Subject: Hand-worked server lifter for data centre aisles

We supply tools to data centres. Our customers' technicians still lift servers into racks by hand, two or three at a time, and get hurt. We want a manual server lifter: a wheeled trolley with a platform that one person pushes along the aisle, raises beside a rack and unloads. Muscle power only, with no battery to charge.

The heaviest servers weigh 150 kg. The platform must go down to 160 mm and up to 2,000 mm, and taller racks are coming. It stands alongside 19-inch racks with 450 mm clear between the posts. Whatever carries the server must enter that gap, and reach 80 mm past the lifter's own side, left or right. With the server out there at 2,000 mm, on a level floor, a 200 N sideways push must not tip it.

The lifter has to pass doors 850 mm wide and 1,900 mm high, and fit a goods lift 1,400 mm deep. It may weigh 210 kg empty.

Expect ten lifts a day. Raising the load may take 150 N at the hand, and if the hand lets go the load must stay put. Any rope, chain or belt must hold five times its working pull. One movement of the foot should park it. The operator stands right behind the moving parts, so guard them there to ISO 13857, but he must see the load.

The aisles are dry and cool, and their air goes straight into the servers. Nothing may drip, and the wheels must not mark the floor.

We plan 300 a year at a works cost of about €2,600. The maker is a sheet-metal and welding shop. Its press brake folds up to 1,250 mm, and there is no money for dies or moulds.

The designer's answer:

I rate the lifter at 175 kg, which leaves something over the 150 kg server for its rails and packing. That is 1,717 N on the platform. For the taller racks I aim at 2,300 mm, and at 138 mm for the lowest position.

**Up to 2,300, through a 1,900 door**

A single mast loses at once. The carriage needs rollers about 300 mm above the platform to carry the overhang, so even a 2,000 mm lift wants a 2,300 mm column. I take two stages: fixed uprights, and an inner frame that rises 1,050 mm. Closed, it stands 1,705 mm.

The stages could rise together, with the winch lifting the frame and the frame doubling the carriage's travel. The winch would then pull twice the load and carriage plus the frame, about 4.5 kN. A 5 mm rope that breaks at 16 kN would have a factor of only 3.6. Instead the rope runs from the drum over a fixed head sheave, under a sheave at the frame's foot, over one at its top and down to the carriage. Its pulls on the frame cancel, so the carriage climbs alone to 1,250 mm, meets the frame's buffers and takes the frame along. The pull is 1,717 N plus about 0.7 kN of moving metal, so 2.4 kN.

The tracks are stock channels, 114 mm deep for the uprights and 89 mm for the rails nested in them. Ground guide rails would run more tightly, but 6.6 m at over €100 a metre would take a quarter of the cost aim. Folding our own is out, because both are over 1,600 mm long and the brake stops at 1,250. Rollers are 1.6 mm under the channel's opening, since stock channel varies. Eccentric followers and PTFE pads with picked shims take up the side play. All nine large rollers and sheaves share the 6204 bearing. At full height the frame's foot rollers are still 493 mm below the head rollers.

**Standing still with the load out to one side**

A counterweighted truck without legs under the load would need well over 100 kg of ballast, and the mass limit forbids that. So two low legs straddle the platform support, which sinks between them with 5 mm each side. Each leg ends in a toe of 16 mm plate bent up over a 100 mm castor. Beside each upright a ramp lifts the base, so that it clears 125 mm castors behind the mast. With the load shifted right out, a front wheel sees about 1.0 kN of load and 0.35 kN of lifter; I design for 1.5 kN.

A fixed platform reaching 80 mm past both sides, even with the rear castors swung out, would be 906 mm wide, too wide for the door. So a 610 x 420 mm stainless table runs on two bought ball slides, 175 mm each way. Its 420 mm side enters the rack with 15 mm to spare at each post. A sprung lever locks it in notches 25 mm apart.

**When the hand lets go**

A foot pump would bring oil into the aisle, so I use a crank and winch. The rope winds at a radius of 40.6 mm, the gears are 18 to 90 teeth, and the crank is 200 mm: 2,400 x 40.6 / (5 x 200) = 97 N before friction. A self-locking worm is under 50% efficient, so at the same 51 mm per turn it would need over 190 N.

I choose a load brake. The pinion rides on an M20 thread, and the load screws it towards a collar, clamping a ratchet wheel between two linings. A pawl holds the ratchet. Cranking backwards eases the thread, and the load follows the hand. Because oil would spoil the linings, this shaft runs in PTFE-lined bushes with a dry film on the thread. Only the gear teeth get a tacky grease, inside the housing.

The full stroke takes 8.5 drum turns, and three more stay on, so 11.5 turns lie in one layer on a 74 mm barrel. A guard 3 mm off the rope keeps slack turns down. A yellow flag rises as the carriage nears the bottom, to warn the operator before the rope goes slack.

The winch hangs between two side panels that also tie in the handles. Behind the mast a grille with 17.8 mm slots keeps at least 120 mm from the carriage. Higher up, where it comes closer, a clear polycarbonate pane covers it, so the operator still sees the load. A bar under the foot turns a hexagon axle through both rear castors and locks wheels and swivels.

**Making and building it**

At 300 a year without dies, the frame is sawn stock and laser-cut, folded sheet, MIG welded in jigs and powder coated. This asks for one thickness per folded piece and room for the torch. Cut holes are for clearance only; fits are reamed. Rollers, sheaves, pins and the drum's barrel are turned, and the gears hobbed. The pinion, ratchet and pawl are hardened C45, and the drum gear is tempered 42CrMo4. Winch parts are zinc plated. Grips are printed, and pads turned from PTFE. I buy castors, slides, rope, bearings, followers and linings.

The base, uprights, panels and handles are welded and coated first; castors, brake bar and flag follow. The carriage runs into the inner frame from below, so the frame's foot tie is bolted on after it. Both are lowered into the mast, with their sheaves and guards already on. Head plates with rollers and stops go on from outside, then the fixed head sheave and the pane. The winch is stacked and proof-loaded on the bench, hung in by its axle and screwed fast. Then come the rope, back cover, crank and table.

**Against the brief**

- Load: rated 175 kg for the 150 asked, but the strength isn't shown. Bending in the carriage's cheeks and arms and in the channels' flanges has to be worked out; a test at 125% is still to be done.
- Platform height: met, 138 to 2,300 mm.
- Rack gap: met, 420 mm in 450.
- Reach: met up to the 2,000 mm asked for, 161 mm past the skirts' screws, and 107 mm with a rear castor swung out. Above that the limit on the shift leaves 111 and 57 mm, so there no rear castor may stand swung out on the rack's side.
- Sideways push: met by calculation. (185 x 9.81 x 0.232 + 1,717 x 0.061 - 24) / 2.0 gives about 250 N at 2,000 mm, and about 220 N at 2,300. Above 2,000 the rating plate, stuck on the back cover below the crank's axis, allows only 125 mm of shift.
- Doors: met, 746 mm wide with castors swung out, 1,705 mm high.
- Goods lift: met, about 1,270 mm with the crank down and the front castors forward.
- Mass: met. The pieces add up to about 185 kg.
- Hand force: estimated at 115 N with friction; to be tested.
- Holding the load: the brake does this by design; to be tested.
- Rope: met, 16 / 2.4 = 6.7.
- Foot parking: met in one tread; the force is to be tested.
- Guarding: missed in part. Up to 1,650 mm the grille and pane are laid out for it, to be checked with a test finger. Above that the inner frame rises out of the mast with nothing between it and the operator. The frame must draw a clear blind up behind it from the mast's head, where the fixed sheave bars the way to a stiff screen. That the blind keeps out a pushing hand and makes no new trap has to be tested, and it adds mass.
- View: missed in part. He sees the load through the grille and the pane, but near the floor the back plate, 930 mm high, hides a low one. A convex mirror beside the mast must show it to him.
- No drips, no marks: met, with dry bushes and polyurethane tyres.
- Clean air for the servers: open. The dust that the brake linings let out of the housing must be measured, and the zinc plating, which can grow conductive whiskers, must give way to a finish that doesn't.
- Ten lifts a day: open. The rope bends at 22 times its diameter on the sheaves, but only 16 times on the drum, so its bending life must be calculated, as must the wear of the gear teeth.
- Folds and tooling: met, no fold over 1,250 mm, no dies or moulds.
- €2,600: not costed; parts, welding and assembly must be priced before release. Stock channel, one bearing size and bought castors serve it.

The weak spots are known. Raised and loaded it tips at roughly 7 degrees, and at 4.5 with the table shifted, so it lifts on level floors only. It must also pass the trade's tilt tests for hand stackers; if it fails, the castors must move outwards, which costs reach. At full height the pads' drag is about half the inner frame's weight, which is enough for it to sink by itself but no more. Dust could hang it up and drop it later, so small rollers must replace the pads; their room has to be found.

The model that follows doesn't have these changes yet. To be done next:

1. Draw the blind and the rollers, replace the zinc plating, and test the blind; all this holds up release.
2. Work out the strength, the life of the rope and gears, and the cost, then tilt-test the first lifter, test its brake and the 125% load, and measure the linings' dust; this holds it up too.
3. Try out the mirror; it bolts on, so only delivery waits.

design.py (build123d, millimetres) builds the pieces and their assembly, and ends with product, the parts list, where each made piece names the folder of its shop programs. Part 1 of 3:

FILE: design.py
"""Manual server lifter, 175 kg: two-stage mast, brake winch, side-shifting table.

x runs from the toes to the crank, with 0 at the mast's front face; the near side is -y.
"""
from itertools import accumulate, combinations
from math import acos, asin, atan2, cos, degrees, pi, radians, sin, tan

from build123d import *


# Sheet and plate
COVER, THIN, PANEL, WALL, MEDIUM, PLATE, THICK, HEAVY = 1.52, 1.9, 2.28, 3.04, 4.76, 6.35, 7.94, 9.53
TUBE_WALL, TUBE_CORNER = 3, 1.5  # box tube: wall, and outside radius in walls
SIDES = (-1, 1)  # near, far

# Travel
TABLE_Z, TABLE_LOW, TABLE_HIGH, MAST_RISE, SHIFT, RATED_KG = 545, 138, 2300, 1050, 175, 175

# Mast
MAST_D, MAST_Y, UPRIGHT_FLANGE, FLOOR_Z, MAST_TOP = 114.3, 245, 50.8, 31, 1660
MAST_X = MAST_D / 2
RAIL_D, RAIL_Y, RAIL_FLANGE, RAIL_TOP = 88.9, 215, 44.45, 1703
RIDGE_W, RIDGE_H, RIDGE_Z, PLUG_PLAY = 25.4, 19.05, 500, 0.6  # track of the head rollers
TIE_W, TIE_H, TIE_VENT = 76.2, 38.1, (20, 80)
TIE_Z = RAIL_TOP - TIE_H
HEAD_TIE_Z, HEAD_TIE_LIP = 1550, 69
HEAD_ROLLER_X, HEAD_ROLLER_Z, HEAD_SPACER = 28.2, 1633, (22.225, 12.2, 11.5)
HEAD_PLATE_W, HEAD_PLATE_H, HEAD_PLATE_LOW, HEAD_PLATE_Z, HEAD_SCREWS = 96, 112, 32, 1577, (68, 44)
STOP, STOP_LUG_L, STOP_BAR, STOP_BAR_L = 19.05, 40, 15.875, 28
ROLLER_PORT, STOP_PORT, PAD_PORT = 32, 23, 25  # in the upright, for what the head plate brings in from outside
STOP_Z = HEAD_PLATE_Z - STOP_BAR / 2 - MAST_RISE
FOOT_ROLLER_Z, FOOT_TIE_TOP, FOOT_SCREW_Y, FOOT_SCREW_Z = 90, 90, 190, (49, 76)
FOOT_TIE_X = MAST_X + RAIL_D / 2 - MEDIUM - THICK
TRACK_PLAY, SHIM = 0.5, 1  # each pad's shim is picked, up to 2 thick, to leave this play at the frames' tightest place

# Rollers and sheaves, on 6204 bearings
BORE, RACE, BEARING_W, LIP, LIP_D = 20, 47, 14, 3, 41
PIN_D, STUD, RELIEF, RELIEF_D, PAD_H, PAD_STEM = 25.4, 12, 3, 9.6, 5.7, 8
FOOT_PIN, CARRIAGE_PIN, SHEAVE_PIN = (18, 4, 13.5), (22, 19, 13.5), (21, 5, 18)  # stud, shoulder, seat
KEY, KEY_DEPTH, KEY_PILOT = 6.1, 5, (6.2, 7)  # a key in the stud holds a pin against its nut
ROLLER_PLAY = 1.6  # more than stock channel varies
FOOT_ROLLER_D, CARRIAGE_ROLLER_D = MAST_D - 2 * MEDIUM - ROLLER_PLAY, RAIL_D - 2 * MEDIUM - ROLLER_PLAY
FOLLOWER_D, FOLLOWER_W, FOLLOWER_RIM, FOLLOWER_STUD, ECCENTRIC_D, ECCENTRIC = 30, 14, 0.6, 25, 16, 0.8  # cam followers KR 30 and CFE 12
ROPE, SHEAVE_R, SHEAVE_D, GROOVE_R, GROOVE_ANGLE = 5, 55, 124, 2.7, 45  # SHEAVE_R is to the middle of the rope; groove to ISO 16625
ROPE_PLANE = SHEAVE_PIN[1] + (BEARING_W - LIP) / 2
GUARD, GUARD_DEPTH, KEEPER_AT, HEAD_GUARD_DROP = 66, 23, (38, -58), 115
FOOT_SHEAVE = Vector(FOOT_TIE_X - ROPE_PLANE, -40, 102)
TOP_SHEAVE = Vector(31, -SHEAVE_R, 1588)
HEAD_SHEAVE = Vector(FOOT_SHEAVE.X + SHEAVE_R, 18, 1480)
HEAD_BOLTS = ((64, 1585), (-8, 1585))

# Base
LEG_W, LEG_H, LEG_END, BEAM_H, DECK_Z = 38.1, 57.15, 235, 50.8, 210
LEG_Y, LEG_TOP, BEAM_TOP = MAST_Y + LEG_W / 2, FLOOR_Z + LEG_H, DECK_Z - THIN
TOE_T, TOE_R, TOE_W, TOE_Y, TOE_TIP, TOE_KNEE, TOE_TOP, TOE_DROP = 15.88, 25.4, 88, 268.5, -603, -482, 133, 93
LEG_NOSE = TOE_KNEE + TOE_TOP - LEG_TOP
LASHING_D, LASHING_AT = 10, (-22, -LEG_W / 2, 8)
RAMP_X, CROSS_X, CROSS_Y, REAR_BEAM_VENT, TAIL_X = 3, 360, 310, 230, 480
SKIRT_Y, SKIRT_LOW, SKIRT_EDGE, SKIRT_RAMP = 315, 24, 66, 36
SKIRT_SCREWS, BOSS_D = ((-354, 45), (219, 45)), 15.875
FRONT_CASTOR = Vector(-548, TOE_Y, TOE_TOP - TOE_T)
REAR_CASTOR = Vector(435, TOE_Y, BEAM_TOP - BEAM_H - HEAVY)
CASTOR_HOLES, CASTOR_TOP, TOE_SWIVEL = (64, 66), 4, -15
CASTOR_PLATE_W, TONGUE_W, TONGUE_X = 86, 58, 260
FRONT_WHEEL, FRONT_TRAIL, REAR_WHEEL, REAR_TRAIL, WHEEL_W = 100, 28, 125, 42, 38
BRAKE_Z, HEX, BRAKE_W, BRAKE_REACH, BRAKE_ROD, BRAKE_BEND, BRAKE_DROOP = 181, 11.112, 370, 98, 14.287, 22, 8
BRAKE_HUB_D, BRAKE_HUB_L, HEX_HOLE, AXLE_L = 25.4, 32, 11.4, 600
LOCK_HEAD_D = 32  # of a rear castor
AXLE_PIN_Y = TOE_Y - LOCK_HEAD_D / 2 - 1.8

# Panels, housing and handles
TOE_IN, PANEL_Y, PANEL_TOP = 12, 243, 1654  # the side panels close in toward the rear
PANEL_X = MAST_D + PANEL * sin(radians(TOE_IN))
PANEL_EDGE = ((398, BEAM_TOP), (308, 920), (194, PANEL_TOP - 3))
FOLD_Z, FOLD_W, FOLD_R = (984, 1596), 22, 3.5  # the rear edge is folded between the handle's ends
HOUSING_TOP, HOUSING_LOW, TOP_SLOPE, OPENING_Y = (419, 909), (466, 264), 4, 132
COVER_Y, COVER_X, COVER_Z, COVER_LEAN, COVER_SCREWS = 140, 479, (268, 745, 897), 18, (151, 320, 835)
RATING_PLATE, RATING_Z = (0.5, 100, 60), 690  # on the back cover's flat
DUCT_Y, DUCT_TOP, DUCT_X = (-12, 54), (254, 1440), (200, 411)
BACK_Y, GRILLE_Y, GRILLE_LAP, GRILLE_PITCH, GRILLE_BAR = 215, 167, 12, 21, 3.2
PANE_T, PANE_Y, PANE_Z, PANE_SCREW_Y, PANE_SCREW_Z = 2, 190, (1350, 1645), 178, (1365, 1590)
HANDLE_D, HANDLE_WALL, HANDLE_R = 25.4, 1.5, 63.5
HANDLE_START = (13, PANEL_TOP - MEDIUM - HANDLE_D / 2)  # under the head tie's lip
HANDLE_LEGS = ((57, 0), (157, -33), (503, -74), (390, -143))  # length from corner to corner, heading

# Carriage and table; heights are from the table's top
CHEEK_Y, CHEEK_X, CHEEK_TOP, CHEEK_TAIL = 167, 6, 385, 109
ROLLER_AT = ((MAST_X + ROLLER_PLAY / 2 - 0.1, 5), (MAST_X - ROLLER_PLAY / 2 + 0.1, 305))  # each is set toward the flange that the load presses it on
LUG_T, LUG_H, LUG_NOSE, SIDE_PLAY = 12.7, 38.1, 13, 0.3  # the side rollers' eccentrics set the play
LUG_WASHER = (24, 13, 2.5)  # spans the eccentric's bore under the nut
SIDE_ROLLER_X, SIDE_ROLLER_Y = MAST_X + FOLLOWER_W / 2 + FOLLOWER_RIM, RAIL_Y - MEDIUM - SIDE_PLAY - FOLLOWER_D / 2
SIDE_ROLLER_Z, LUG_ROOT = (66, CHEEK_TOP - LUG_H / 2), SIDE_ROLLER_Y - CHEEK_Y
ANCHOR_X, ANCHOR_Z, ANCHOR_BAR = 27, -20, (19.05, 38.1)
BUFFER_D, BUFFER_Y, BUFFER_H = 40, 184, TIE_Z - (TABLE_HIGH - MAST_RISE + CHEEK_TOP + MEDIUM)
TABLE_L, TABLE_W, TABLE_X = 610, 420, -255
SLIDE_L, SLIDE_W, SLIDE_H, SLIDE_X = 370, 43, 22, (-371, -78)
SLIDE_TOP_HOLES, SLIDE_LOW_HOLES = (-160, -80, 80, 160), (-120, -40, 40, 120)
BED_HOLES = (13, 6.6)  # the key's way from below, and the screw's hole above it
STRIP_Z = -MEDIUM - PLATE
BED_Z, BED_W, FRONT_BEAM_H = STRIP_Z - SLIDE_H, 57.15, 25.4
ARM_Y, ARM_W, ARM_TIP, ARM_TOP = 240, 46, -435, -27
LOCK_PIVOT, LOCK_TAIL, LOCK_SPRING_X, LOCK_GRIP = (-445, -19), (-396, -20), -420, (-480, -47)
BRACKET_X, BRACKET_W, NOTCH_Z, STRIP_SCREW = -461, 66, -26, (164, BED_Z - FRONT_BEAM_H / 2)
LOCK_BORE, LOCK_PILOT, LOCK_SPACER_D, LOCK_SPACER_L = 6.4, 9, 12.7, BRACKET_W / 2 - THIN
NOTCH_W, NOTCH_PITCH, GUIDE_X, GUIDE = PLATE + 0.8, 25, -409.5, (6.35, 9.525, 16)

# Winch; its z runs along the crank's axis from the crank arm, its x is the product's y
WINCH_TILT, CRANK_R, CRANK_POSE = 11.5, 200, 110
WINCH = Plane((495, 0, 820), x_dir=(0, 1, 0), z_dir=(cos(radians(WINCH_TILT)), 0, sin(radians(WINCH_TILT))))
MODULE, PINION_TEETH, GEAR_TEETH, BACKLASH, DRUM_ANGLE = 2, 18, 90, 0.12, -57
CENTRES = MODULE * (PINION_TEETH + GEAR_TEETH) / 2
DRUM_AT = (CENTRES * cos(radians(DRUM_ANGLE)), CENTRES * sin(radians(DRUM_ANGLE)))
REAR_PLATE_Z, COLLAR_Z, GEAR_Z, FRONT_PLATE_Z = -60, -70, -119, -212  # outer faces
JOURNAL, BUSH_D, BUSH_FLANGE, SPIGOT, SPIGOT_L, PEG_L, AXLE_D = 15.94, 18, 1, 12, 4.5, 18, 22.225
THREAD, COLLAR_BORE, COLLAR_T, BRAKE_D, LINING_BORE, LINING, RATCHET_T = 20, 22, 6, 68, 44, 2, 6
RATCHET_BUSH, RATCHET_SEAT = (23, 20, 5), 19.94  # the bush is sold 0.04 over, for an H7 bore; its seat is also the crest of the M20 6g
RATCHET_Z = COLLAR_Z - COLLAR_T - LINING
PINION_Z = RATCHET_Z - RATCHET_T - LINING
PINION_FLANGE, PINION_NECK, PINION_NECK_D, PINION_L = 5, 25, 27, 44
RATCHET_TEETH, RATCHET_R, RATCHET_ROOT, PAWL_AT, PAWL_SPRING_AT = 18, 42, 37, (-40, 44), (-14, 54)
WINCH_TOP, WINCH_BOLTS, WINCH_MOUNTS = 80, ((-62, -15), (-45, -135), (100, 18)), ((-86, -135), (-86, 52), (100, 52))
BACK_OFF, STOP_WASHER, SLEEVE_PIN_Z = 1, (50, 17, 3), -170
BARREL_D, BARREL_L, REGISTER, DRUM_BOLT_R, DRUM_CHEEK_D, CLAMP_AT, ROPE_SLOT = 76.2, 74, 25, 27, 112, (34, 12), (24, 10)
HUB_D, HUB_BORE, HUB_L, CROSS_HOLE, CROSS_PIN_Z, SHAFT_END = 31.75, 16, 20, 6.2, -11, 14
GRIP_L, GRIP_D = 102, 30

# Stop flag
FLAG_X, FLAG_Y, FLAG_D, FLAG_T, FLAG_ROD, FLAG_RISE = 350, -130, 38, 10, 7.938, 42
FLAG_GUIDE, FLAG_HOLE = 11.8, 4.5
ROCKER_AT, ROCKER_TAIL_Z, HEEL_AT, HEEL_D, HEEL_L = (170, 118), 105, (104, -21), 12.7, 36
ROCKER_TIP_Z = TABLE_LOW + HEEL_AT[1] - HEEL_D / 2 + 13.5  # the heel presses it over the last 13.5
ROCKER_BORE = 8.03  # reamed, so that the tail stays under the flag rod


def panel_y(x, inset=0):
    """Half the width over the side panels at x, inset from their outer faces."""
    return PANEL_Y - (x - PANEL_X) * tan(radians(TOE_IN)) - inset / cos(radians(TOE_IN))


def top_z(x):
    """Height of the housing's sloping top."""
    return HOUSING_TOP[1] + (HOUSING_TOP[0] - x) * tan(radians(TOP_SLOPE))


def between(a, b, z):
    """x at height z on the line through two (x, z) points."""
    return a[0] + (b[0] - a[0]) * (z - a[1]) / (b[1] - a[1])


def rear_x(z):
    """The housing's rear face."""
    return between(HOUSING_TOP, HOUSING_LOW, z)


def facing(origin, z_dir, x_dir=None):
    return Plane(origin, x_dir=x_dir, z_dir=z_dir).location


FLAG_Z = top_z(FLAG_X) + FLAG_D / 2 / cos(radians(TOP_SLOPE))
FLAG_ROD_TOP = FLAG_Z + 10
FLAG_PIN_Z = top_z(FLAG_X + 15) - COVER - 1.5 - FLAG_RISE
REAR_FACE = Plane((HOUSING_TOP[0], 0, HOUSING_TOP[1]), x_dir=(0, 1, 0), z_dir=(HOUSING_TOP[1] - HOUSING_LOW[1], 0, HOUSING_LOW[0] - HOUSING_TOP[0]))
TOP_FACE = Plane((0, 0, top_z(0)), x_dir=(1, 0, -tan(radians(TOP_SLOPE))), z_dir=(tan(radians(TOP_SLOPE)), 0, 1))
GRILLE = Plane((PANEL_EDGE[1][0], 0, PANEL_EDGE[1][1]), x_dir=(0, 1, 0), z_dir=(PANEL_EDGE[2][1] - PANEL_EDGE[1][1], 0, PANEL_EDGE[1][0] - PANEL_EDGE[2][0])).offset(-PANEL)
COVER_SEATS = [Vector(rear_x(z), s * COVER_SCREWS[0], z) for z in COVER_SCREWS[1:] for s in SIDES]


# ---- Features that many pieces share

def outline(corners, radius=0):
    shape = Polygon(*corners, align=None, mode=Mode.PRIVATE)
    add(shape.face().fillet_2d(radius, shape.vertices()) if radius else shape)


def holes(d, *centres):
    with Locations(*centres):
        Circle(d / 2, mode=Mode.SUBTRACT)


def drill(d, at, along, depth):
    """A hole that starts at a point and runs along a direction."""
    add(Solid.make_cylinder(d / 2, depth, Plane(at, z_dir=along)), mode=Mode.SUBTRACT)


def socket(d, top, depth):
    with BuildSketch(Plane.XY.offset(top), mode=Mode.PRIVATE) as hexagon:
        RegularPolygon(d / 2, 6, major_radius=False)
    extrude(hexagon.sketch, -depth, mode=Mode.SUBTRACT)


def box_section(w, h, wall=TUBE_WALL):
    RectangleRounded(w, h, TUBE_CORNER * wall)
    RectangleRounded(w - 2 * wall, h - 2 * wall, (TUBE_CORNER - 1) * wall, mode=Mode.SUBTRACT)


def channel_section(w, h):
    """Back on the x axis, flanges toward +y."""
    Rectangle(w, h, align=(Align.CENTER, Align.MIN))
    with Locations((0, MEDIUM)):
        Rectangle(w - 2 * MEDIUM, h, align=(Align.CENTER, Align.MIN), mode=Mode.SUBTRACT)


def mitre(x, lean):
    """Cuts off what lies before x on the x axis, at 45 degrees; lean 1 leaves the top long."""
    split(bisect_by=Plane((x, 0, 0), z_dir=(1, 0, lean)), keep=Keep.TOP)


def turned(profile):
    """A piece turned about z, from (diameter, z) corners."""
    with BuildPart() as piece:
        with BuildSketch(Plane.XZ):
            outline([(d / 2, z) for d, z in profile])
        revolve(axis=Axis.Z)
    return piece.part


def solid_turned(profile):
    return turned([(0, profile[0][1]), *profile, (0, profile[-1][1])])


def ring(d, bore, length):
    return turned([(bore, 0), (d, 0), (d, length), (bore, length)])


def folded(t, r, *facets):
    """Sheet on flat facets, bent at inside radius r where two share an edge, with reliefs at the bends' ends.

    The facets lie on one face of the sheet; the first runs anticlockwise seen from outside that face.
    """
    corners = [[Vector(p) for p in facet] for facet in facets]
    sides = lambda c: list(zip(c, c[1:] + c[:1]))
    seams = []
    for i, j in combinations(range(len(facets)), 2):
        if any(side in sides(corners[j]) for side in sides(corners[i])):
            corners[j].reverse()
        seams += [(i, j, a, b) for a, b in sides(corners[i]) if (b, a) in sides(corners[j])]
    normals = [sum((a.cross(b) for a, b in sides(c)), Vector()).normalized() for c in corners]
    walls = [Face(Wire.make_polygon(c)) for c in corners]
    bends = []
    for i, j, a, b in seams:
        along = (b - a).normalized()
        inward = {i: normals[i].cross(along), j: along.cross(normals[j])}
        angle, convex = normals[i].get_angle(normals[j]), inward[j].dot(normals[i]) < 0
        setback = (r + t * convex) * tan(radians(angle / 2))
        relief = along * min(2 * setback + t, 8)
        for k, way in inward.items():
            strip = [a - relief - way * t, b + relief - way * t, b + relief + way * setback, a - relief + way * setback]
            walls[k] = (walls[k] - Face(Wire.make_polygon(strip))).face()
        bends.append((i, a, along, inward, setback, angle, convex))
    with BuildPart() as sheet:
        for wall, normal in zip(walls, normals):
            extrude(wall, t, dir=-normal)
        for i, a, along, inward, setback, angle, convex in bends:
            spans = [[(Vector(v) - a).dot(along) for v in walls[k].vertices() if abs((Vector(v) - a).dot(way) - setback) < 1e-4] for k, way in inward.items()]
            p, q = (a + inward[i] * setback + along * s for s in (max(map(min, spans)), min(map(max, spans))))
            edge = Face(Wire.make_polygon([p, q, q - normals[i] * t, p - normals[i] * t]))
            add(Solid.revolve(edge, angle, Axis(p - normals[i] * (r + t if convex else -r), along if convex else -along)))
    return sheet.part


def gear_section(teeth):
    """Involute teeth, 20 degrees, the first on +x."""
    pitch = MODULE * teeth / 2
    base, root, tip = pitch * cos(radians(20)), pitch - 1.25 * MODULE, pitch + MODULE
    involute = lambda r: tan(acos(min(base / r, 1))) - acos(min(base / r, 1))
    half = lambda r: degrees((pi * MODULE / 2 - BACKLASH) / (2 * pitch) + involute(pitch) - involute(r))
    at = lambda r, angle: Vector(r, 0).rotate(Axis.Z, angle)
    start, edges = max(base, root), []
    for middle in (360 * k / teeth for k in range(teeth)):
        for s in SIDES:
            edges.append(Edge.make_three_point_arc(*[at(r, middle + s * half(r)) for r in (start, pitch, tip)]))
            if start > root:
                edges.append(Edge.make_line(*[at(r, middle + s * half(r)) for r in (root, start)]))
        edges.append(Edge.make_three_point_arc(*[at(tip, middle + s * half(tip)) for s in (-1, 0, 1)]))
        edges.append(Edge.make_three_point_arc(*[at(root, middle + a) for a in (half(root), 180 / teeth, 360 / teeth - half(root))]))
    add(Face(Wire.combine(edges)[0]))


# ---- Base

def make_leg():
    with BuildPart() as leg:
        with BuildSketch(Plane.YZ.offset(LEG_NOSE)):
            box_section(LEG_W, LEG_H)
        extrude(amount=LEG_END - LEG_NOSE)
        mitre(LEG_NOSE + LEG_H / 2, 1)
        drill(LASHING_D, LASHING_AT, (0, 1, 0), LEG_W)
    return leg.part


RAMP_L = (BEAM_TOP - LEG_TOP) / sin(radians(45))


def make_ramp():  # under the skirt
    with BuildPart() as ramp:
        with BuildSketch(Plane.YZ.offset(-LEG_H)):
            box_section(LEG_W, LEG_H)
        extrude(amount=RAMP_L + 2 * LEG_H)
        mitre(0, 1)
        split(bisect_by=Plane((RAMP_L, 0, 0), z_dir=(1, 0, 1)), keep=Keep.BOTTOM)
    return ramp.part


REAR_BEAM_X = RAMP_X + LEG_H / sin(radians(45)) + BEAM_TOP - BEAM_H / 2 - LEG_TOP


def make_rear_beam():
    with BuildPart() as beam:
        with BuildSketch(Plane.YZ.offset(CROSS_X - BEAM_H / 2)):
            box_section(LEG_W, BEAM_H)
        extrude(amount=-CROSS_X)
        mitre(REAR_BEAM_X, -1)
        drill(6, (REAR_BEAM_VENT, 0, -BEAM_H / 2), (0, 0, 1), TUBE_WALL)  # vent
    return beam.part


def make_front_cross_member():
    with BuildPart() as cross:
        with BuildSketch(Plane.XZ):
            box_section(LEG_W, LEG_H)
        extrude(amount=MAST_Y, both=True)
        drill(6, (0, 0, -LEG_H / 2), (0, 0, 1), TUBE_WALL)  # vent
    return cross.part


def make_rear_cross_member():
    with BuildPart() as cross:
        with BuildSketch(Plane.XZ):
            box_section(BEAM_H, BEAM_H)
        extrude(amount=CROSS_Y, both=True)
        drill(FLAG_GUIDE, (FLAG_X - CROSS_X, FLAG_Y, BEAM_H / 2), (0, 0, -1), BEAM_H)  # guides the flag rod
    return cross.part


def make_castor_plate():  # four M8; its tongue runs under the cross member and on along the rear beam
    half = [(TONGUE_X - REAR_CASTOR.X, TONGUE_W / 2), (CROSS_X - REAR_CASTOR.X, CASTOR_PLATE_W / 2), (42, CASTOR_PLATE_W / 2)]
    with BuildPart() as plate:
        with BuildSketch():
            outline([(x, -y) for x, y in half] + half[::-1], 4)
            holes(LOCK_HEAD_D + 1, (0, 0))
            holes(8, *GridLocations(*CASTOR_HOLES, 2, 2))
        extrude(amount=HEAVY)
    return plate.part


TOE_TAP, TOE_DRILL = 10, 12.2


def make_toe():
    across = lambda a, b: [(a[0], -TOE_W / 2, a[1]), (b[0], -TOE_W / 2, b[1]), (b[0], TOE_W / 2, b[1]), (a[0], TOE_W / 2, a[1])]
    knee = (TOE_KNEE, TOE_TOP)
    with BuildPart() as toe:
        add(folded(TOE_T, TOE_R, across((TOE_TIP, TOE_TOP), knee), across(knee, (TOE_KNEE + TOE_DROP, TOE_TOP - TOE_DROP))))
        fillet(toe.edges().filter_by(Axis.Z).group_by(Axis.X)[0], 5)
        for place in GridLocations(*CASTOR_HOLES, 2, 2):  # M8, blind
            at = place.position + (FRONT_CASTOR.X, 0, FRONT_CASTOR.Z)
            drill(8, at, (0, 0, 1), TOE_TAP)
            drill(6.8, at, (0, 0, 1), TOE_DRILL)
    return toe.part


BOSS_L = SKIRT_Y - THIN - MAST_Y - LEG_W


def make_skirt_boss():  # M8
    return ring(BOSS_D, 8, BOSS_L)


def make_base_plate():
    with BuildPart() as plate:
        with BuildSketch():
            RectangleRounded(MAST_D, 2 * MAST_Y, 1)
        extrude(amount=PLATE)
    return plate.part

SKIRT_IN = -(MAST_Y + LEG_W + 1.3)
RAMP_CORNERS = [(SKIRT_RAMP, -SKIRT_Y, SKIRT_EDGE), (SKIRT_RAMP + DECK_Z - SKIRT_EDGE, -SKIRT_Y, DECK_Z),
                (RAMP_X + DECK_Z - LEG_TOP, SKIRT_IN, DECK_Z), (RAMP_X, SKIRT_IN, LEG_TOP)]

def make_near_skirt():
    low, high, high_in, low_in = RAMP_CORNERS
    nose = lambda z: LEG_NOSE + LEG_TOP - z + 3
    side = lambda x, z: (x, -SKIRT_Y, z)
    deck = lambda x, y: (x, -y, DECK_Z)
    tail_z, tail = REAR_CASTOR.Z + 1, [deck(TAIL_X, SKIRT_Y - 6), deck(TAIL_X, 202)]
    with BuildPart() as skirt:
        add(folded(THIN, THIN,
                   [side(nose(34), SKIRT_LOW), side(244, SKIRT_LOW), side(372, tail_z), side(TAIL_X, tail_z), side(TAIL_X, DECK_Z), high, low,
                    side(nose(SKIRT_EDGE), SKIRT_EDGE), side(nose(34), 34)],
                   [low, low_in, (nose(LEG_TOP), SKIRT_IN, LEG_TOP), side(nose(SKIRT_EDGE), SKIRT_EDGE)],
                   [high, side(TAIL_X, DECK_Z), *tail, deck(432, panel_y(432) + 1), deck(high_in[0], panel_y(high_in[0]) + 1), high_in],
                   [*tail, *[(x, y, tail_z) for x, y, _ in tail[::-1]]]))
        with BuildSketch(Plane.XZ.offset(SKIRT_Y)):
            with Locations(*SKIRT_SCREWS, (-373, 42)):
                Circle(4.5)
            with Locations((REAR_CASTOR.X, BRAKE_Z)):  # the brake axle is driven out through here
                Circle(7)
        extrude(amount=-THIN, mode=Mode.SUBTRACT)
    return skirt.part


def make_far_skirt():
    return mirror(make_near_skirt(), Plane.XZ)


RAMP_CAP = Plane(RAMP_CORNERS[0], x_dir=(1, 0, 1), z_dir=Vector(1, 0, 1).cross(Vector(RAMP_CORNERS[3]) - RAMP_CORNERS[0])).offset(-THIN / 2)


def make_ramp_cap():
    with BuildPart() as cap:
        with BuildSketch():
            outline([tuple(RAMP_CAP.to_local_coords(Vector(p)))[:2] for p in RAMP_CORNERS])
            offset(amount=-1.7, kind=Kind.INTERSECTION)
        extrude(amount=THIN / 2, both=True)
    return cap.part


# ---- Fixed mast

HEAD_PORTS = [(0, HEAD_PLATE_Z, PAD_PORT), *[(s * HEAD_ROLLER_X, HEAD_ROLLER_Z, ROLLER_PORT) for s in SIDES], *[(s * HEAD_SCREWS[0] / 2, HEAD_PLATE_Z, STOP_PORT) for s in SIDES]]


def make_upright():  # four M6 for the head plate
    with BuildPart() as upright:
        with BuildSketch(Plane.XY.offset(FLOOR_Z)):
            channel_section(MAST_D, UPRIGHT_FLANGE)
        extrude(amount=MAST_TOP - FLOOR_Z)
        for x, z, d in HEAD_PORTS:
            drill(d, (x, 0, z), (0, 1, 0), MEDIUM)
        with BuildSketch(Plane.XZ):
            with Locations((0, HEAD_PLATE_Z)), GridLocations(*HEAD_SCREWS, 2, 2):
                Circle(6 / 2)
        extrude(amount=-MEDIUM, mode=Mode.SUBTRACT)
    return upright.part


def make_head_tie():  # its lip ties the side panels and the handles together
    front, rear = MAST_D + 10, MAST_D + HEAD_TIE_LIP
    y = panel_y(front, PANEL)
    lip = [(MAST_D, y), (front, y), (rear, panel_y(rear, PANEL))]
    with BuildPart() as tie:
        add(folded(MEDIUM, MEDIUM, [(MAST_D, -y, PANEL_TOP), (MAST_D, y, PANEL_TOP), (MAST_D, y, HEAD_TIE_Z), (MAST_D, -y, HEAD_TIE_Z)],
                   [(x, s * w, PANEL_TOP) for s in SIDES for x, w in lip[::-s]]))
        for y, z in HEAD_BOLTS:
            drill(11, (MAST_D, y, z), (1, 0, 0), MEDIUM)
    return tie.part


def make_head_plate():  # takes its two rollers and two stop bars on the bench
    with BuildPart() as plate:
        with BuildSketch():
            with Locations((0, -HEAD_PLATE_LOW)):
                RectangleRounded(HEAD_PLATE_W, HEAD_PLATE_H, 4, align=(Align.CENTER, Align.MIN))
            holes(6.6, *GridLocations(*HEAD_SCREWS, 2, 2))
            holes(HEAD_SPACER[1], *[(s * HEAD_ROLLER_X, HEAD_ROLLER_Z - HEAD_PLATE_Z) for s in SIDES])
            with GridLocations(HEAD_SCREWS[0], 0, 2, 1):
                Rectangle(STOP_BAR + 0.3, STOP_BAR + 0.3, mode=Mode.SUBTRACT)
        extrude(amount=MEDIUM)
    return plate.part


def make_stop_bar():  # plug welded from outside, and dressed flush
    with BuildPart() as bar:
        Box(STOP_BAR, STOP_BAR, STOP_BAR_L, align=(Align.CENTER, Align.CENTER, Align.MIN))
    return bar.part


HEAD_PAD_D, HEAD_PAD_L = PAD_PORT - 0.5, MAST_Y - SHIM - RAIL_Y - RIDGE_H - TRACK_PLAY
HEAD_PAD_PROFILE = [(HEAD_PAD_D, 0), (HEAD_PAD_D, HEAD_PAD_L - 1), (HEAD_PAD_D - 2, HEAD_PAD_L)]


def make_head_pad():
    return solid_turned(HEAD_PAD_PROFILE)


def make_roller_spacer():
    return ring(*HEAD_SPACER)


HEAD_CHEEK_Y = HEAD_SHEAVE.Y + ROPE_PLANE


def sheave_holes(x, y, turn=0):
    """The stud of a sheave pin, and the M5 of its rope keeper."""
    holes(STUD + 0.5, (x, y))
    holes(5, Vector(x, y) + Vector(KEEPER_AT).rotate(Axis.Z, turn))


def make_head_cheek():
    x, z, front = HEAD_SHEAVE.X, HEAD_SHEAVE.Z, MAST_D - PLATE
    with BuildPart() as cheek:
        with BuildSketch(Plane.XZ):
            outline([(x - GUARD, z - GUARD), (x + GUARD, z - GUARD), (x + GUARD, z + 30), (x + 30, z + GUARD), (front, z + GUARD), (front, 1622), (front - 15, 1622),
                     (x - GUARD, z + GUARD)], 2)
            sheave_holes(x, z, 180)
        extrude(amount=-THICK)
    return cheek.part


def make_head_flange():
    back = HEAD_CHEEK_Y + THICK
    with BuildPart() as flange:
        with BuildSketch(Plane.YZ):
            outline([(-28, HEAD_TIE_Z + 4), (back, HEAD_TIE_Z + 4), (back, 1505), (64, 1505), (86, HEAD_TIE_Z + 4), (86, 1625), (-28, 1625)], 3)
            holes(11, *HEAD_BOLTS)
        extrude(amount=-PLATE)
    return flange.part


BACK_TOP = top_z(MAST_D)


def make_back_plate():
    with BuildPart() as plate:
        with BuildSketch(Plane.YZ):
            outline([(-BACK_Y, LEG_TOP), (BACK_Y, LEG_TOP), (BACK_Y, BACK_TOP), (-BACK_Y, BACK_TOP)])
            holes(24, *[(k * 69, 250) for k in (-1, 0, 1)])
            with Locations((FLAG_Y, ROCKER_TIP_Z)):  # the flag's rocker rests against this slot's top
                Rectangle(10, 32, align=(Align.CENTER, Align.MAX), mode=Mode.SUBTRACT)
        extrude(amount=COVER)
    return plate.part


def make_rocker_lug():  # M6
    x = MAST_D + LEG_W
    with BuildPart() as lug:
        with BuildSketch(Plane.XZ):
            outline([(x, FLOOR_Z + 12), (x + 16, FLOOR_Z + 12), (ROCKER_AT[0] + 14, LEG_TOP), (ROCKER_AT[0] + 14, ROCKER_AT[1] + 14), (x, ROCKER_AT[1] + 14)], 3)
            holes(6, ROCKER_AT)
        extrude(amount=-PLATE)
    return lug.part


# ---- Panels, housing, handles

def on_panel(x, z):
    return Vector(x, -panel_y(x), z)


FOLD = [on_panel(between(*PANEL_EDGE[1:], z), z) for z in FOLD_Z]


def make_side_panel():
    low, kink, top, head, foot = (on_panel(x, z) for x, z in [*PANEL_EDGE, (PANEL_X, PANEL_TOP), (PANEL_X, BEAM_TOP)])
    across = (FOLD[1] - FOLD[0]).normalized().cross(GRILLE.z_dir) * FOLD_W
    with BuildPart() as panel:
        add(folded(PANEL, FOLD_R, [foot, low, kink, *FOLD, top, head], [*FOLD, FOLD[1] + across, FOLD[0] + across]))
        fillet(panel.edges().sort_by_distance(top + (0, PANEL / 2, 0))[0], 8)
    return panel.part


def make_far_side_panel():
    return mirror(make_side_panel(), Plane.XZ)


def up_grille(z):
    """The distance up the grille's slope to height z."""
    return (z - GRILLE.origin.Z) / GRILLE.y_dir.Z


PANE_SCREWS = [(s * PANE_SCREW_Y, up_grille(z)) for s in SIDES for z in PANE_SCREW_Z]


def make_grille():
    low = GRILLE.to_local_coords(TOP_FACE.intersect(Axis(GRILLE.offset(-WALL).origin, GRILLE.y_dir))).Y
    top, duct = up_grille(PANEL_TOP - MEDIUM), up_grille(DUCT_TOP[1] + 1)
    (w0, v0), (w1, v1) = ((GRILLE_LAP - FOLD_W - p.Y, up_grille(p.Z)) for p in FOLD)
    half = [(GRILLE_Y + 6, low), (GRILLE_Y + 6, v0), (w0, v0), (w1, v1), (PANE_Y, v1), (PANE_Y, top)]  # notched for the handles
    rows = [low + 16 + k * GRILLE_PITCH for k in range(int((top - low - 12) / GRILLE_PITCH))]
    with BuildPart() as grille:
        with BuildSketch():
            outline([(DUCT_Y[0], low), (DUCT_Y[0], duct), (DUCT_Y[1], duct), (DUCT_Y[1], low), *half, *[(-w, v) for w, v in half[::-1]]])
            for near, far, start in ((-GRILLE_Y, DUCT_Y[0] - 4, low), (*DUCT_Y, duct + 12), (DUCT_Y[1] + 4, GRILLE_Y, low)):
                with Locations(*[((near + far) / 2, v) for v in rows if v > start]):
                    Rectangle(far - near, GRILLE_PITCH - GRILLE_BAR, mode=Mode.SUBTRACT)
            holes(5, *PANE_SCREWS)
        extrude(amount=-WALL)
    return grille.part


def make_pane():  # shuts the grille where it comes nearer than 120 to the carriage
    low, top, duct = (up_grille(z) for z in (*PANE_Z, DUCT_TOP[1] + 2))
    near, far = DUCT_Y[0] - 2, DUCT_Y[1] + 2
    with BuildPart() as pane:
        with BuildSketch():
            outline([(-PANE_Y, low), (near, low), (near, duct), (far, duct), (far, low), (PANE_Y, low), (PANE_Y, top), (-PANE_Y, top)], 3)
            holes(6.6, *PANE_SCREWS)
        extrude(amount=PANE_T)
    return pane.part


def handle_straights():
    """Each straight of a handle: its length between the bends, and the turn that follows it."""
    turns = [a[1] - b[1] for a, b in zip(HANDLE_LEGS, HANDLE_LEGS[1:])] + [0]
    setbacks = [0] + [HANDLE_R * tan(radians(turn / 2)) for turn in turns]
    return [(leg[0] - setbacks[k] - setbacks[k + 1], turns[k]) for k, leg in enumerate(HANDLE_LEGS)]


HANDLE_CORNERS = list(accumulate([Vector(length, 0).rotate(Axis.Y, -heading) for length, heading in HANDLE_LEGS], initial=Vector()))
HANDLES = [Pos(PANEL_X, s * PANEL_Y) * Rot(Z=-s * TOE_IN) * Pos(HANDLE_START[0], -s * (PANEL + HANDLE_D / 2), HANDLE_START[1]) for s in SIDES]


def make_handle():  # both ends run on along the panel to the mast, the lower one through the housing's top
    with BuildPart() as handle:
        with BuildLine() as path:
            FilletPolyline(*HANDLE_CORNERS, radius=HANDLE_R)
        with BuildSketch(Plane(HANDLE_CORNERS[0], z_dir=HANDLE_CORNERS[1])):
            Circle(HANDLE_D / 2)
            holes(HANDLE_D - 2 * HANDLE_WALL, (0, 0))
        sweep(path=path.wire())
    return handle.part


def make_housing():
    on = lambda s, x, z: (x, s * panel_y(x, PANEL), z)
    lap = lambda z: between(*PANEL_EDGE[:2], z) - 10
    side = lambda s: [on(s, *HOUSING_TOP), on(s, *HOUSING_LOW), on(s, 432, DECK_Z + 2), on(s, lap(DECK_Z), DECK_Z + 2), on(s, lap(917), top_z(lap(917)))]
    with BuildPart() as housing:
        add(folded(COVER, COVER, [on(-1, *HOUSING_TOP), on(-1, *HOUSING_LOW), on(1, *HOUSING_LOW), on(1, *HOUSING_TOP)], side(-1), side(1)))
        with BuildSketch(REAR_FACE):
            with Locations((0, -20)):
                RectangleRounded(2 * OPENING_Y, 600, 30, align=(Align.CENTER, Align.MAX))
            with Locations(*[REAR_FACE.to_local_coords(seat) for seat in COVER_SEATS]):
                Circle(6.4 / 2)
        extrude(amount=-COVER, mode=Mode.SUBTRACT)
    return housing.part


def make_housing_top():
    along = lambda x: x / cos(radians(TOP_SLOPE))
    front, step, rear = MAST_D + COVER + 0.2, PANEL_EDGE[1][0] - 12, HOUSING_TOP[0] - COVER - 0.2
    half = [(front, panel_y(front, PANEL)), (step, panel_y(step, PANEL)), (step, panel_y(step, PANEL + COVER)), (rear - 3, panel_y(rear - 3, PANEL + COVER)), (rear, panel_y(rear, 8))]
    with BuildPart() as top:
        with BuildSketch():
            outline([(along(x), -y) for x, y in half] + [(along(x), y) for x, y in half[::-1]])
            with Locations((along(310), HEAD_SHEAVE.Y)):  # the rope's way
                SlotOverall(90, 20, mode=Mode.SUBTRACT)
            with Locations((along(FLAG_X), FLAG_Y)):
                Rectangle(FLAG_ROD + 0.8, FLAG_ROD + 0.6, mode=Mode.SUBTRACT)
            for s, handle in zip(SIDES, HANDLES):
                knee, end = ((handle * Pos(corner)).position for corner in HANDLE_CORNERS[-2:])
                with Locations(TOP_FACE.to_local_coords(TOP_FACE.intersect(Axis(knee, end - knee)))):
                    Rectangle(52, HANDLE_D + 0.1, rotation=-s * TOE_IN, mode=Mode.SUBTRACT)
        extrude(amount=-COVER)
    return top.part


def duct_side(y, short=0):
    front, rear = DUCT_X[0], DUCT_X[1] - short
    return [(front, y, top_z(front)), (rear, y, top_z(rear) + 0.4 * (not short)), (DUCT_TOP[0] - short, y, DUCT_TOP[1]), (front, y, DUCT_TOP[1])]


def make_rope_cover():
    side = duct_side(DUCT_Y[0])
    return folded(COVER, COVER, side, [*side[1:3], *duct_side(DUCT_Y[1])[2:0:-1]])


def make_rope_cover_side():
    with BuildPart() as side:
        with BuildSketch(Plane.XZ):
            outline([(x, z) for x, _, z in duct_side(0, COVER + 0.07)])
        extrude(amount=COVER)
    return side.part


def make_back_cover():
    low, kink, top = COVER_Z
    foot = lambda y, z: Vector(rear_x(z), y, z) + REAR_FACE.z_dir * COVER
    back = lambda y, z: (COVER_X - COVER_LEAN * (z == top), y, z)
    inner = COVER_Y - 4.5
    side = lambda y: [back(y, low), back(y, kink), back(y, top), foot(y, top), foot(y, low)]
    feet = [[foot(s * COVER_Y, top), foot(s * COVER_Y, low), foot(s * (COVER_Y + 21), low), foot(s * (COVER_Y + 21), top)] for s in SIDES]
    with BuildPart() as cover:
        add(folded(COVER, COVER, [back(-COVER_Y, low), back(COVER_Y, low), *[back(y, kink) for y in (COVER_Y, inner, -inner, -COVER_Y)]],
                   side(-COVER_Y), side(COVER_Y), *feet,
                   [back(-inner, kink), back(inner, kink), back(inner, top), back(-inner, top)],
                   [back(-inner, top), back(inner, top), (rear_x(top) + 1, inner, top), (rear_x(top) + 1, -inner, top)]))
        for seat in COVER_SEATS:
            drill(6, seat, REAR_FACE.z_dir, COVER)
        lean = Vector(top - kink, 0, COVER_LEAN).normalized()
        drill(24, Vector(between((COVER_X, kink), (COVER_X - COVER_LEAN, top), 815), 0, 815), -lean, COVER)  # the drive shaft
    return cover.part


# ---- Inner frame

def make_rail():
    with BuildPart() as rail:
        with BuildSketch(Plane.XY.offset(FLOOR_Z)):
            channel_section(RAIL_D, RAIL_FLANGE)
        extrude(amount=RAIL_TOP - FLOOR_Z)
        drill(STUD + 0.5, (0, 0, FOOT_ROLLER_Z), (0, 1, 0), MEDIUM)
        for z in FOOT_SCREW_Z:  # through both flanges, so that one rail serves either side
            drill(9, (-RAIL_D / 2, RAIL_Y - FOOT_SCREW_Y, z), (1, 0, 0), RAIL_D)
    return rail.part


def make_ridge():
    with BuildPart() as ridge:
        with BuildSketch():
            box_section(RIDGE_W, RIDGE_H, THIN)
        extrude(amount=TIE_Z - RIDGE_Z)
    return ridge.part


def make_ridge_cap():
    with BuildPart() as cap:
        Box(RIDGE_W, RIDGE_H + 3, TIE_H + 2, align=(Align.CENTER, Align.MAX, Align.MIN))
        fillet(cap.edges().filter_by(Axis.X).group_by(Axis.Z)[-1].sort_by(Axis.Y)[0], RIDGE_H)
        with BuildSketch():  # plug
            with Locations((0, -RIDGE_H / 2)):
                RectangleRounded(RIDGE_W - 2 * THIN - PLUG_PLAY, RIDGE_H - 2 * THIN - PLUG_PLAY, 2)
        extrude(amount=-20)
    return cap.part


def make_stop_lug():
    with BuildPart() as lug:
        Box(STOP, STOP, STOP_LUG_L)
    return lug.part


def make_top_tie():
    with BuildPart() as tie:
        with BuildSketch(Plane.XZ):
            box_section(TIE_W, TIE_H, MEDIUM)
        extrude(amount=RAIL_Y - MEDIUM, both=True)
        for s in SIDES:  # M8 for the buffers
            drill(8, (0, s * BUFFER_Y, -TIE_H / 2), (0, 0, 1), MEDIUM)
        drill(6, (*TIE_VENT, -TIE_H / 2), (0, 0, 1), MEDIUM)  # vent
    return tie.part


def make_hanger():  # behind its guard
    top = TIE_Z - TOP_SHEAVE.Z
    with BuildPart() as hanger:
        with BuildSketch():
            outline([(-GUARD, -top), (GUARD, -top), (GUARD, GUARD), (-GUARD, GUARD)], 2)
            sheave_holes(0, 0)
        extrude(amount=-THICK)
    return hanger.part


def make_foot_tie():
    y, z, end, low = -FOOT_SHEAVE.Y, FOOT_SHEAVE.Z, RAIL_Y - 10, FLOOR_Z + 5
    with BuildPart() as tie:
        with BuildSketch():
            outline([(-end, low), (end, low), (end, FOOT_TIE_TOP), (y + GUARD, FOOT_TIE_TOP), (y + GUARD, z + GUARD), (y - GUARD, z + GUARD),
                     (y - GUARD, FOOT_TIE_TOP), (-end, FOOT_TIE_TOP)], 4)
            sheave_holes(y, z)
            holes(8, *[(s * FOOT_SCREW_Y, z) for s in SIDES for z in FOOT_SCREW_Z])
        extrude(amount=-THICK)
    return tie.part


# ---- Rollers and sheaves

PIN_HOLE, PIN_TAP = 17, 14


def pin_profile(stud, shoulder, seat):
    """M12 stud below z = 0, shoulder and bearing seat above it."""
    end = shoulder + seat
    return [(RELIEF_D, -stud), (STUD, 1.2 - stud), (STUD, -RELIEF), (RELIEF_D, -RELIEF), (RELIEF_D, 0), (PIN_D, 0), (PIN_D, shoulder),
            (BORE - 0.02, shoulder), (BORE - 0.02, end - 0.8), (BORE - 1, end)]


def keyed_pin(sizes, *bore):
    """bore: the hole in its outer end, as (diameter, depth) steps."""
    stud, end = sizes[0], sum(sizes[1:])
    with BuildPart() as pin:
        add(solid_turned(pin_profile(*sizes)))
        for d, depth in bore:
            drill(d, (0, 0, end), (0, 0, -1), depth)
        drill(KEY_PILOT[0], (0, 0, -stud), (0, 0, 1), KEY_PILOT[1])
        socket(KEY, KEY_DEPTH - stud, KEY_DEPTH)
    return pin.part


def make_foot_pin():
    return keyed_pin(FOOT_PIN, (PAD_STEM, PAD_STEM + 1))


def make_carriage_pin():  # M8 in its end
    return keyed_pin(CARRIAGE_PIN, (8, PIN_TAP), (6.8, PIN_HOLE))


def make_sheave_pin():  # M8 in its end
    return keyed_pin(SHEAVE_PIN, (8, PIN_TAP), (6.8, PIN_HOLE))


PAD_PROFILE = [(PAD_STEM - 1, -PAD_STEM), (PAD_STEM + 0.1, 1 - PAD_STEM), (PAD_STEM + 0.1, 0), (PIN_D, 0), (PIN_D, PAD_H - 1), (PIN_D - 2, PAD_H)]


def make_thrust_pad():  # PTFE, so that the inner frame always sinks by its own weight; the track keeps it in its pin
    return turned([(0, -PAD_STEM), *PAD_PROFILE, (0, PAD_H)])


SEAT_D = RACE - 0.02  # N7: the outer ring turns under the load
SEAT_PROFILE = [(RACE + 1, BEARING_W), (SEAT_D, BEARING_W - 0.5), (SEAT_D, 0), (LIP_D, 0), (LIP_D, -LIP)]


def roller(d):
    """z = 0 is the floor of the bearing seat."""
    return turned([*SEAT_PROFILE, (d - 2, -LIP), (d, 1 - LIP), (d, BEARING_W - 1), (d - 2, BEARING_W)])


def make_foot_roller():
    return roller(FOOT_ROLLER_D)


def make_carriage_roller():  # its lip faces the rail's web, so it can't walk off its bearing
    return roller(CARRIAGE_ROLLER_D)

GROOVE_AT = (SHEAVE_R - ROPE / 2 + GROOVE_R, (BEARING_W - LIP) / 2)


def make_sheave():
    flanks = [Vector(1, 0).rotate(Axis.Z, s * GROOVE_ANGLE / 2) for s in SIDES]
    roots = [Vector(GROOVE_AT) + flank.rotate(Axis.Z, s * 90) * GROOVE_R for s, flank in zip(SIDES, flanks)]
    with BuildPart() as sheave:
        add(roller(SHEAVE_D))
        with BuildSketch(Plane.XZ):
            with BuildLine():
                ThreePointArc(roots[0], Vector(GROOVE_AT) - (GROOVE_R, 0), roots[1])
                Polyline(roots[1], roots[1] + flanks[1] * 10, roots[0] + flanks[0] * 10, roots[0])
            make_face()
        revolve(axis=Axis.Z, mode=Mode.SUBTRACT)
    return sheave.part


SHEAVE_RING, KEEPER = (PIN_D, BORE + 0.5, GUARD_DEPTH - SHEAVE_PIN[1] - BEARING_W - 0.2), (11.112, 5.5, GUARD_DEPTH)


def make_sheave_ring():
    return ring(*SHEAVE_RING)


def make_rope_keeper():  # stands 2 off the rim, where the rope wraps
    return ring(*KEEPER)


def guard(drop, slant):
    """The rope leaves toward +y; the wall on -x follows it at the slant."""
    w, top = GUARD + THIN, GUARD_DEPTH + THIN
    left = [(-w / cos(radians(slant)) - y * tan(radians(slant)), y) for y in (drop, -GUARD)]
    right = [(w, -GUARD), (w, drop)]
    wall = lambda edge: [(*edge[0], top), (*edge[1], top), (*edge[1], 0.5), (*edge[0], 0.5)]
    with BuildPart() as cover:
        add(folded(THIN, THIN, [(*p, top) for p in right + left], wall(right), wall(left)))
        drill(9, (0, 0, top), (0, 0, -1), THIN)
        drill(5.5, (*KEEPER_AT, top), (0, 0, -1), THIN)
    return cover.part


def make_sheave_guard():
    return guard(GUARD, 0)


def make_head_guard():
    return guard(HEAD_GUARD_DROP, WINCH_TILT)


# ---- Carriage and table

BED_REAR, BED_LOW = SLIDE_X[1] + BED_W / 2, BED_Z - BEAM_H


def make_carriage_cheek():
    rest = FOOT_TIE_TOP - TABLE_LOW
    with BuildPart() as cheek:
        with BuildSketch(Plane.XZ):
            outline([(BED_REAR, BED_LOW), (BED_REAR - 25, BED_LOW), (BED_REAR - 25, BED_LOW - 9), (-35, BED_LOW - 9), (-12, -73), (70, -73), (86, rest),
                     (CHEEK_TAIL, rest), (CHEEK_TAIL, 10), (90, 55), (90, CHEEK_TOP - 8), (84, CHEEK_TOP), (24, CHEEK_TOP), (CHEEK_X, CHEEK_TOP - 50), (CHEEK_X, 14),
                     (BED_REAR, -24)])
            holes(STUD + 0.5, *ROLLER_AT)
            with Locations((48, 185)):
                SlotOverall(170, 36, rotation=90, mode=Mode.SUBTRACT)
        extrude(amount=HEAVY / 2, both=True)
    return cheek.part


def make_roller_lug():  # holds a side roller
    with BuildPart() as lug:
        with Locations((LUG_NOSE, 0)):
            Box(LUG_ROOT + LUG_NOSE, LUG_H, LUG_T, align=(Align.MAX, Align.CENTER, Align.CENTER))
        Hole(ECCENTRIC_D / 2)
    return lug.part


def make_striker():  # meets a buffer with its whole face
    with BuildPart() as striker:
        with BuildSketch():
            RectangleRounded(BUFFER_D + 4, BUFFER_D + 4, 3)
        extrude(amount=MEDIUM)
    return striker.part


def make_carriage_plate():
    with BuildPart() as plate:
        with BuildSketch(Plane.YZ):
            outline([(-CHEEK_Y, 20), (CHEEK_Y, 20), (CHEEK_Y, 325), (-CHEEK_Y, 325)], 2)
            with Locations((0, 210)):
                RectangleRounded(308, 88, 14, mode=Mode.SUBTRACT)
            RectangleRounded(294, 196, 12, mode=Mode.SUBTRACT)
        extrude(amount=-MEDIUM)
    return plate.part


EYE_TAP, EYE_DRILL = 20, 25


def make_anchor_bar():  # M10
    with BuildPart() as bar:
        Box(ANCHOR_BAR[0], 2 * (CHEEK_Y - HEAVY), ANCHOR_BAR[1], align=(Align.CENTER, Align.CENTER, Align.MAX))
        drill(10, (0, 0, 0), (0, 0, -1), EYE_TAP)
        drill(8.5, (0, 0, 0), (0, 0, -1), EYE_DRILL)
    return bar.part


def make_heel():  # presses the flag's rocker
    return ring(HEEL_D, 0, HEEL_L)


def slide_seat(height):
    for s, d in zip(SIDES, BED_HOLES):
        for y in SLIDE_LOW_HOLES:
            drill(d, (0, y, s * height / 2), (0, 0, -s), MEDIUM)


def make_main_beam():
    with BuildPart() as beam:
        with BuildSketch(Plane.XZ):
            box_section(BED_W, BEAM_H, MEDIUM)
        extrude(amount=ARM_Y, both=True)
        slide_seat(BEAM_H)
    return beam.part


def make_front_beam():
    with BuildPart() as beam:
        with BuildSketch(Plane.XZ):
            box_section(BED_W, FRONT_BEAM_H, MEDIUM)
        extrude(amount=ARM_Y - ARM_W, both=True)
        slide_seat(FRONT_BEAM_H)
        for s in SIDES:  # M5
            drill(5, (-BED_W / 2, s * STRIP_SCREW[0], 0), (1, 0, 0), MEDIUM)
    return beam.part


def make_arm():
    rear, chin = BED_REAR - BED_W, ARM_TIP + 42
    web = lambda y: [(rear, y, BED_LOW), (chin, y, BED_LOW), (ARM_TIP, y, BED_LOW + 42), (ARM_TIP, y, ARM_TOP), (rear, y, ARM_TOP)]
    near, far = web(-ARM_W / 2), web(ARM_W / 2)
    return folded(WALL, WALL, [near[0], near[1], far[1], far[0]], near, far)


def make_notched_strip():
    low, top = BED_Z - FRONT_BEAM_H, NOTCH_Z + 5.5
    with BuildPart() as strip:
        with BuildSketch(Plane.YZ):
            with Locations((0, (low + top) / 2)):
                RectangleRounded(2 * (ARM_Y - ARM_W) - 4, top - low, 2)
            with Locations((0, NOTCH_Z - 1)), GridLocations(NOTCH_PITCH, 0, 2 * SHIFT // NOTCH_PITCH + 1, 1):
                Rectangle(NOTCH_W, 10, align=(Align.CENTER, Align.MIN), mode=Mode.SUBTRACT)
            holes(5.8, *[(s * STRIP_SCREW[0], STRIP_SCREW[1]) for s in SIDES])
        extrude(amount=-MEDIUM)
    return strip.part


def make_table():
    with BuildPart() as table:
        with BuildSketch():
            RectangleRounded(TABLE_W, TABLE_L, 8)
        extrude(amount=-MEDIUM)
    return table.part


def table_strip(tongue):
    """Tapped M5 for a slide; the front one has a tongue that seats the lock's spring and carries its guides."""
    with BuildPart() as strip:
        with BuildSketch():
            RectangleRounded(38, 500, 10)
            if tongue:
                RectangleRounded(SLIDE_X[0] - LOCK_SPRING_X + 13, 36, 4, align=(Align.MAX, Align.CENTER))
                holes(10, (LOCK_SPRING_X - SLIDE_X[0], 0))
            holes(5, *[(0, y) for y in SLIDE_TOP_HOLES])
        extrude(amount=PLATE)
    return strip.part


def make_front_strip():
    return table_strip(True)


def make_rear_strip():
    return table_strip(False)


LEVER_NECK = [(LOCK_PIVOT[0] - 6, LOCK_PIVOT[1] + 8), (LOCK_GRIP[0] + 1, LOCK_GRIP[1] + 6)]


def make_lock_bracket():
    wing = lambda y: [(BRACKET_X, y, -30), (BRACKET_X, y, -MEDIUM), (ARM_TIP - 2, y, -MEDIUM), (ARM_TIP - 2, y, -30)]
    near, far = wing(-BRACKET_W / 2), wing(BRACKET_W / 2)
    with BuildPart() as bracket:
        add(folded(THIN, THIN, [near[0], near[1], far[1], far[0]], near, far))
        with Locations((BRACKET_X, 0, between(*[p[::-1] for p in LEVER_NECK], BRACKET_X + THIN))):  # the lever rests on the slot's end
            Box(10, PLATE + 1, 30, align=(Align.CENTER, Align.CENTER, Align.MAX), mode=Mode.SUBTRACT)
        with BuildSketch(Plane.YZ.offset(BRACKET_X)):
            with Locations(*[(s * (BRACKET_W / 2 - 10), LOCK_PIVOT[1]) for s in SIDES]):
                SlotOverall(12, 3, rotation=90)
        extrude(amount=THIN, mode=Mode.SUBTRACT)
        drill(LOCK_BORE, (LOCK_PIVOT[0], -BRACKET_W / 2, LOCK_PIVOT[1]), (0, 1, 0), BRACKET_W)
    return bracket.part


LOCK_SPACER_PROFILE = [(LOCK_PILOT, 0), (LOCK_PILOT, PLATE / 2 + 0.2), (LOCK_SPACER_D, PLATE / 2 + 0.2), (LOCK_SPACER_D, LOCK_SPACER_L)]


def make_lock_spacer():  # the two meet inside the lever, so that the screw can't pinch it
    return turned([(LOCK_BORE, 0), *LOCK_SPACER_PROFILE, (LOCK_BORE, LOCK_SPACER_L)])


def make_lock_guide():  # one each side of the lever's tail takes the server's push, close to the notch
    with BuildPart() as guide:
        Box(*GUIDE, align=(Align.CENTER, Align.CENTER, Align.MAX))
    return guide.part


def spring_nib(x, y):
    with Locations((x, y)):
        RectangleRounded(4, 8, 1)


def make_lock_lever():
    (x, z), (tip, top), (gx, gz) = LOCK_PIVOT, LOCK_TAIL, LOCK_GRIP
    with BuildPart() as lever:
        with BuildSketch(Plane.XZ):
            outline([(tip, NOTCH_Z), (tip, top), (x + 16, top), (x + 7, z + 8), *LEVER_NECK, (gx - 35, gz + 6), (gx - 35, gz - 6), (gx + 5, gz - 6),
                     (x - 3, z - 9), (x + 20, z - 9), (x + 36, NOTCH_Z)])
            spring_nib(LOCK_SPRING_X, top)
            holes(LOCK_PILOT + 0.2, LOCK_PIVOT)
        extrude(amount=PLATE / 2, both=True)
    return lever.part


def make_lock_grip():
    with BuildPart() as grip:
        with BuildSketch(Plane.XZ):
            with BuildLine():
                Polyline((-56, 15), (-56, 0), (0, 0), (0, 11))
                ThreePointArc((0, 11), (-34, 16.5), (-56, 15))
            make_face()
        revolve(axis=Axis.X)
        fillet(grip.edges().sort_by(Axis.X)[0], 4)
        Box(35, PLATE + 0.3, 12.3, align=(Align.MAX, Align.CENTER, Align.CENTER), mode=Mode.SUBTRACT)
    return grip.part


LOCK_SPRING = dict(wire=0.9, outer=9.5, active_coils=4, free_length=20, fitted_length=-MEDIUM - LOCK_TAIL[1])
PAWL_SPRING = dict(wire=0.7, outer=9.5, active_coils=6, free_length=27, fitted_length=WINCH_TOP - MEDIUM - PAWL_SPRING_AT[1])

def make_lock_spring():
    return ring(LOCK_SPRING["outer"], LOCK_SPRING["outer"] - 2 * LOCK_SPRING["wire"], LOCK_SPRING["fitted_length"])
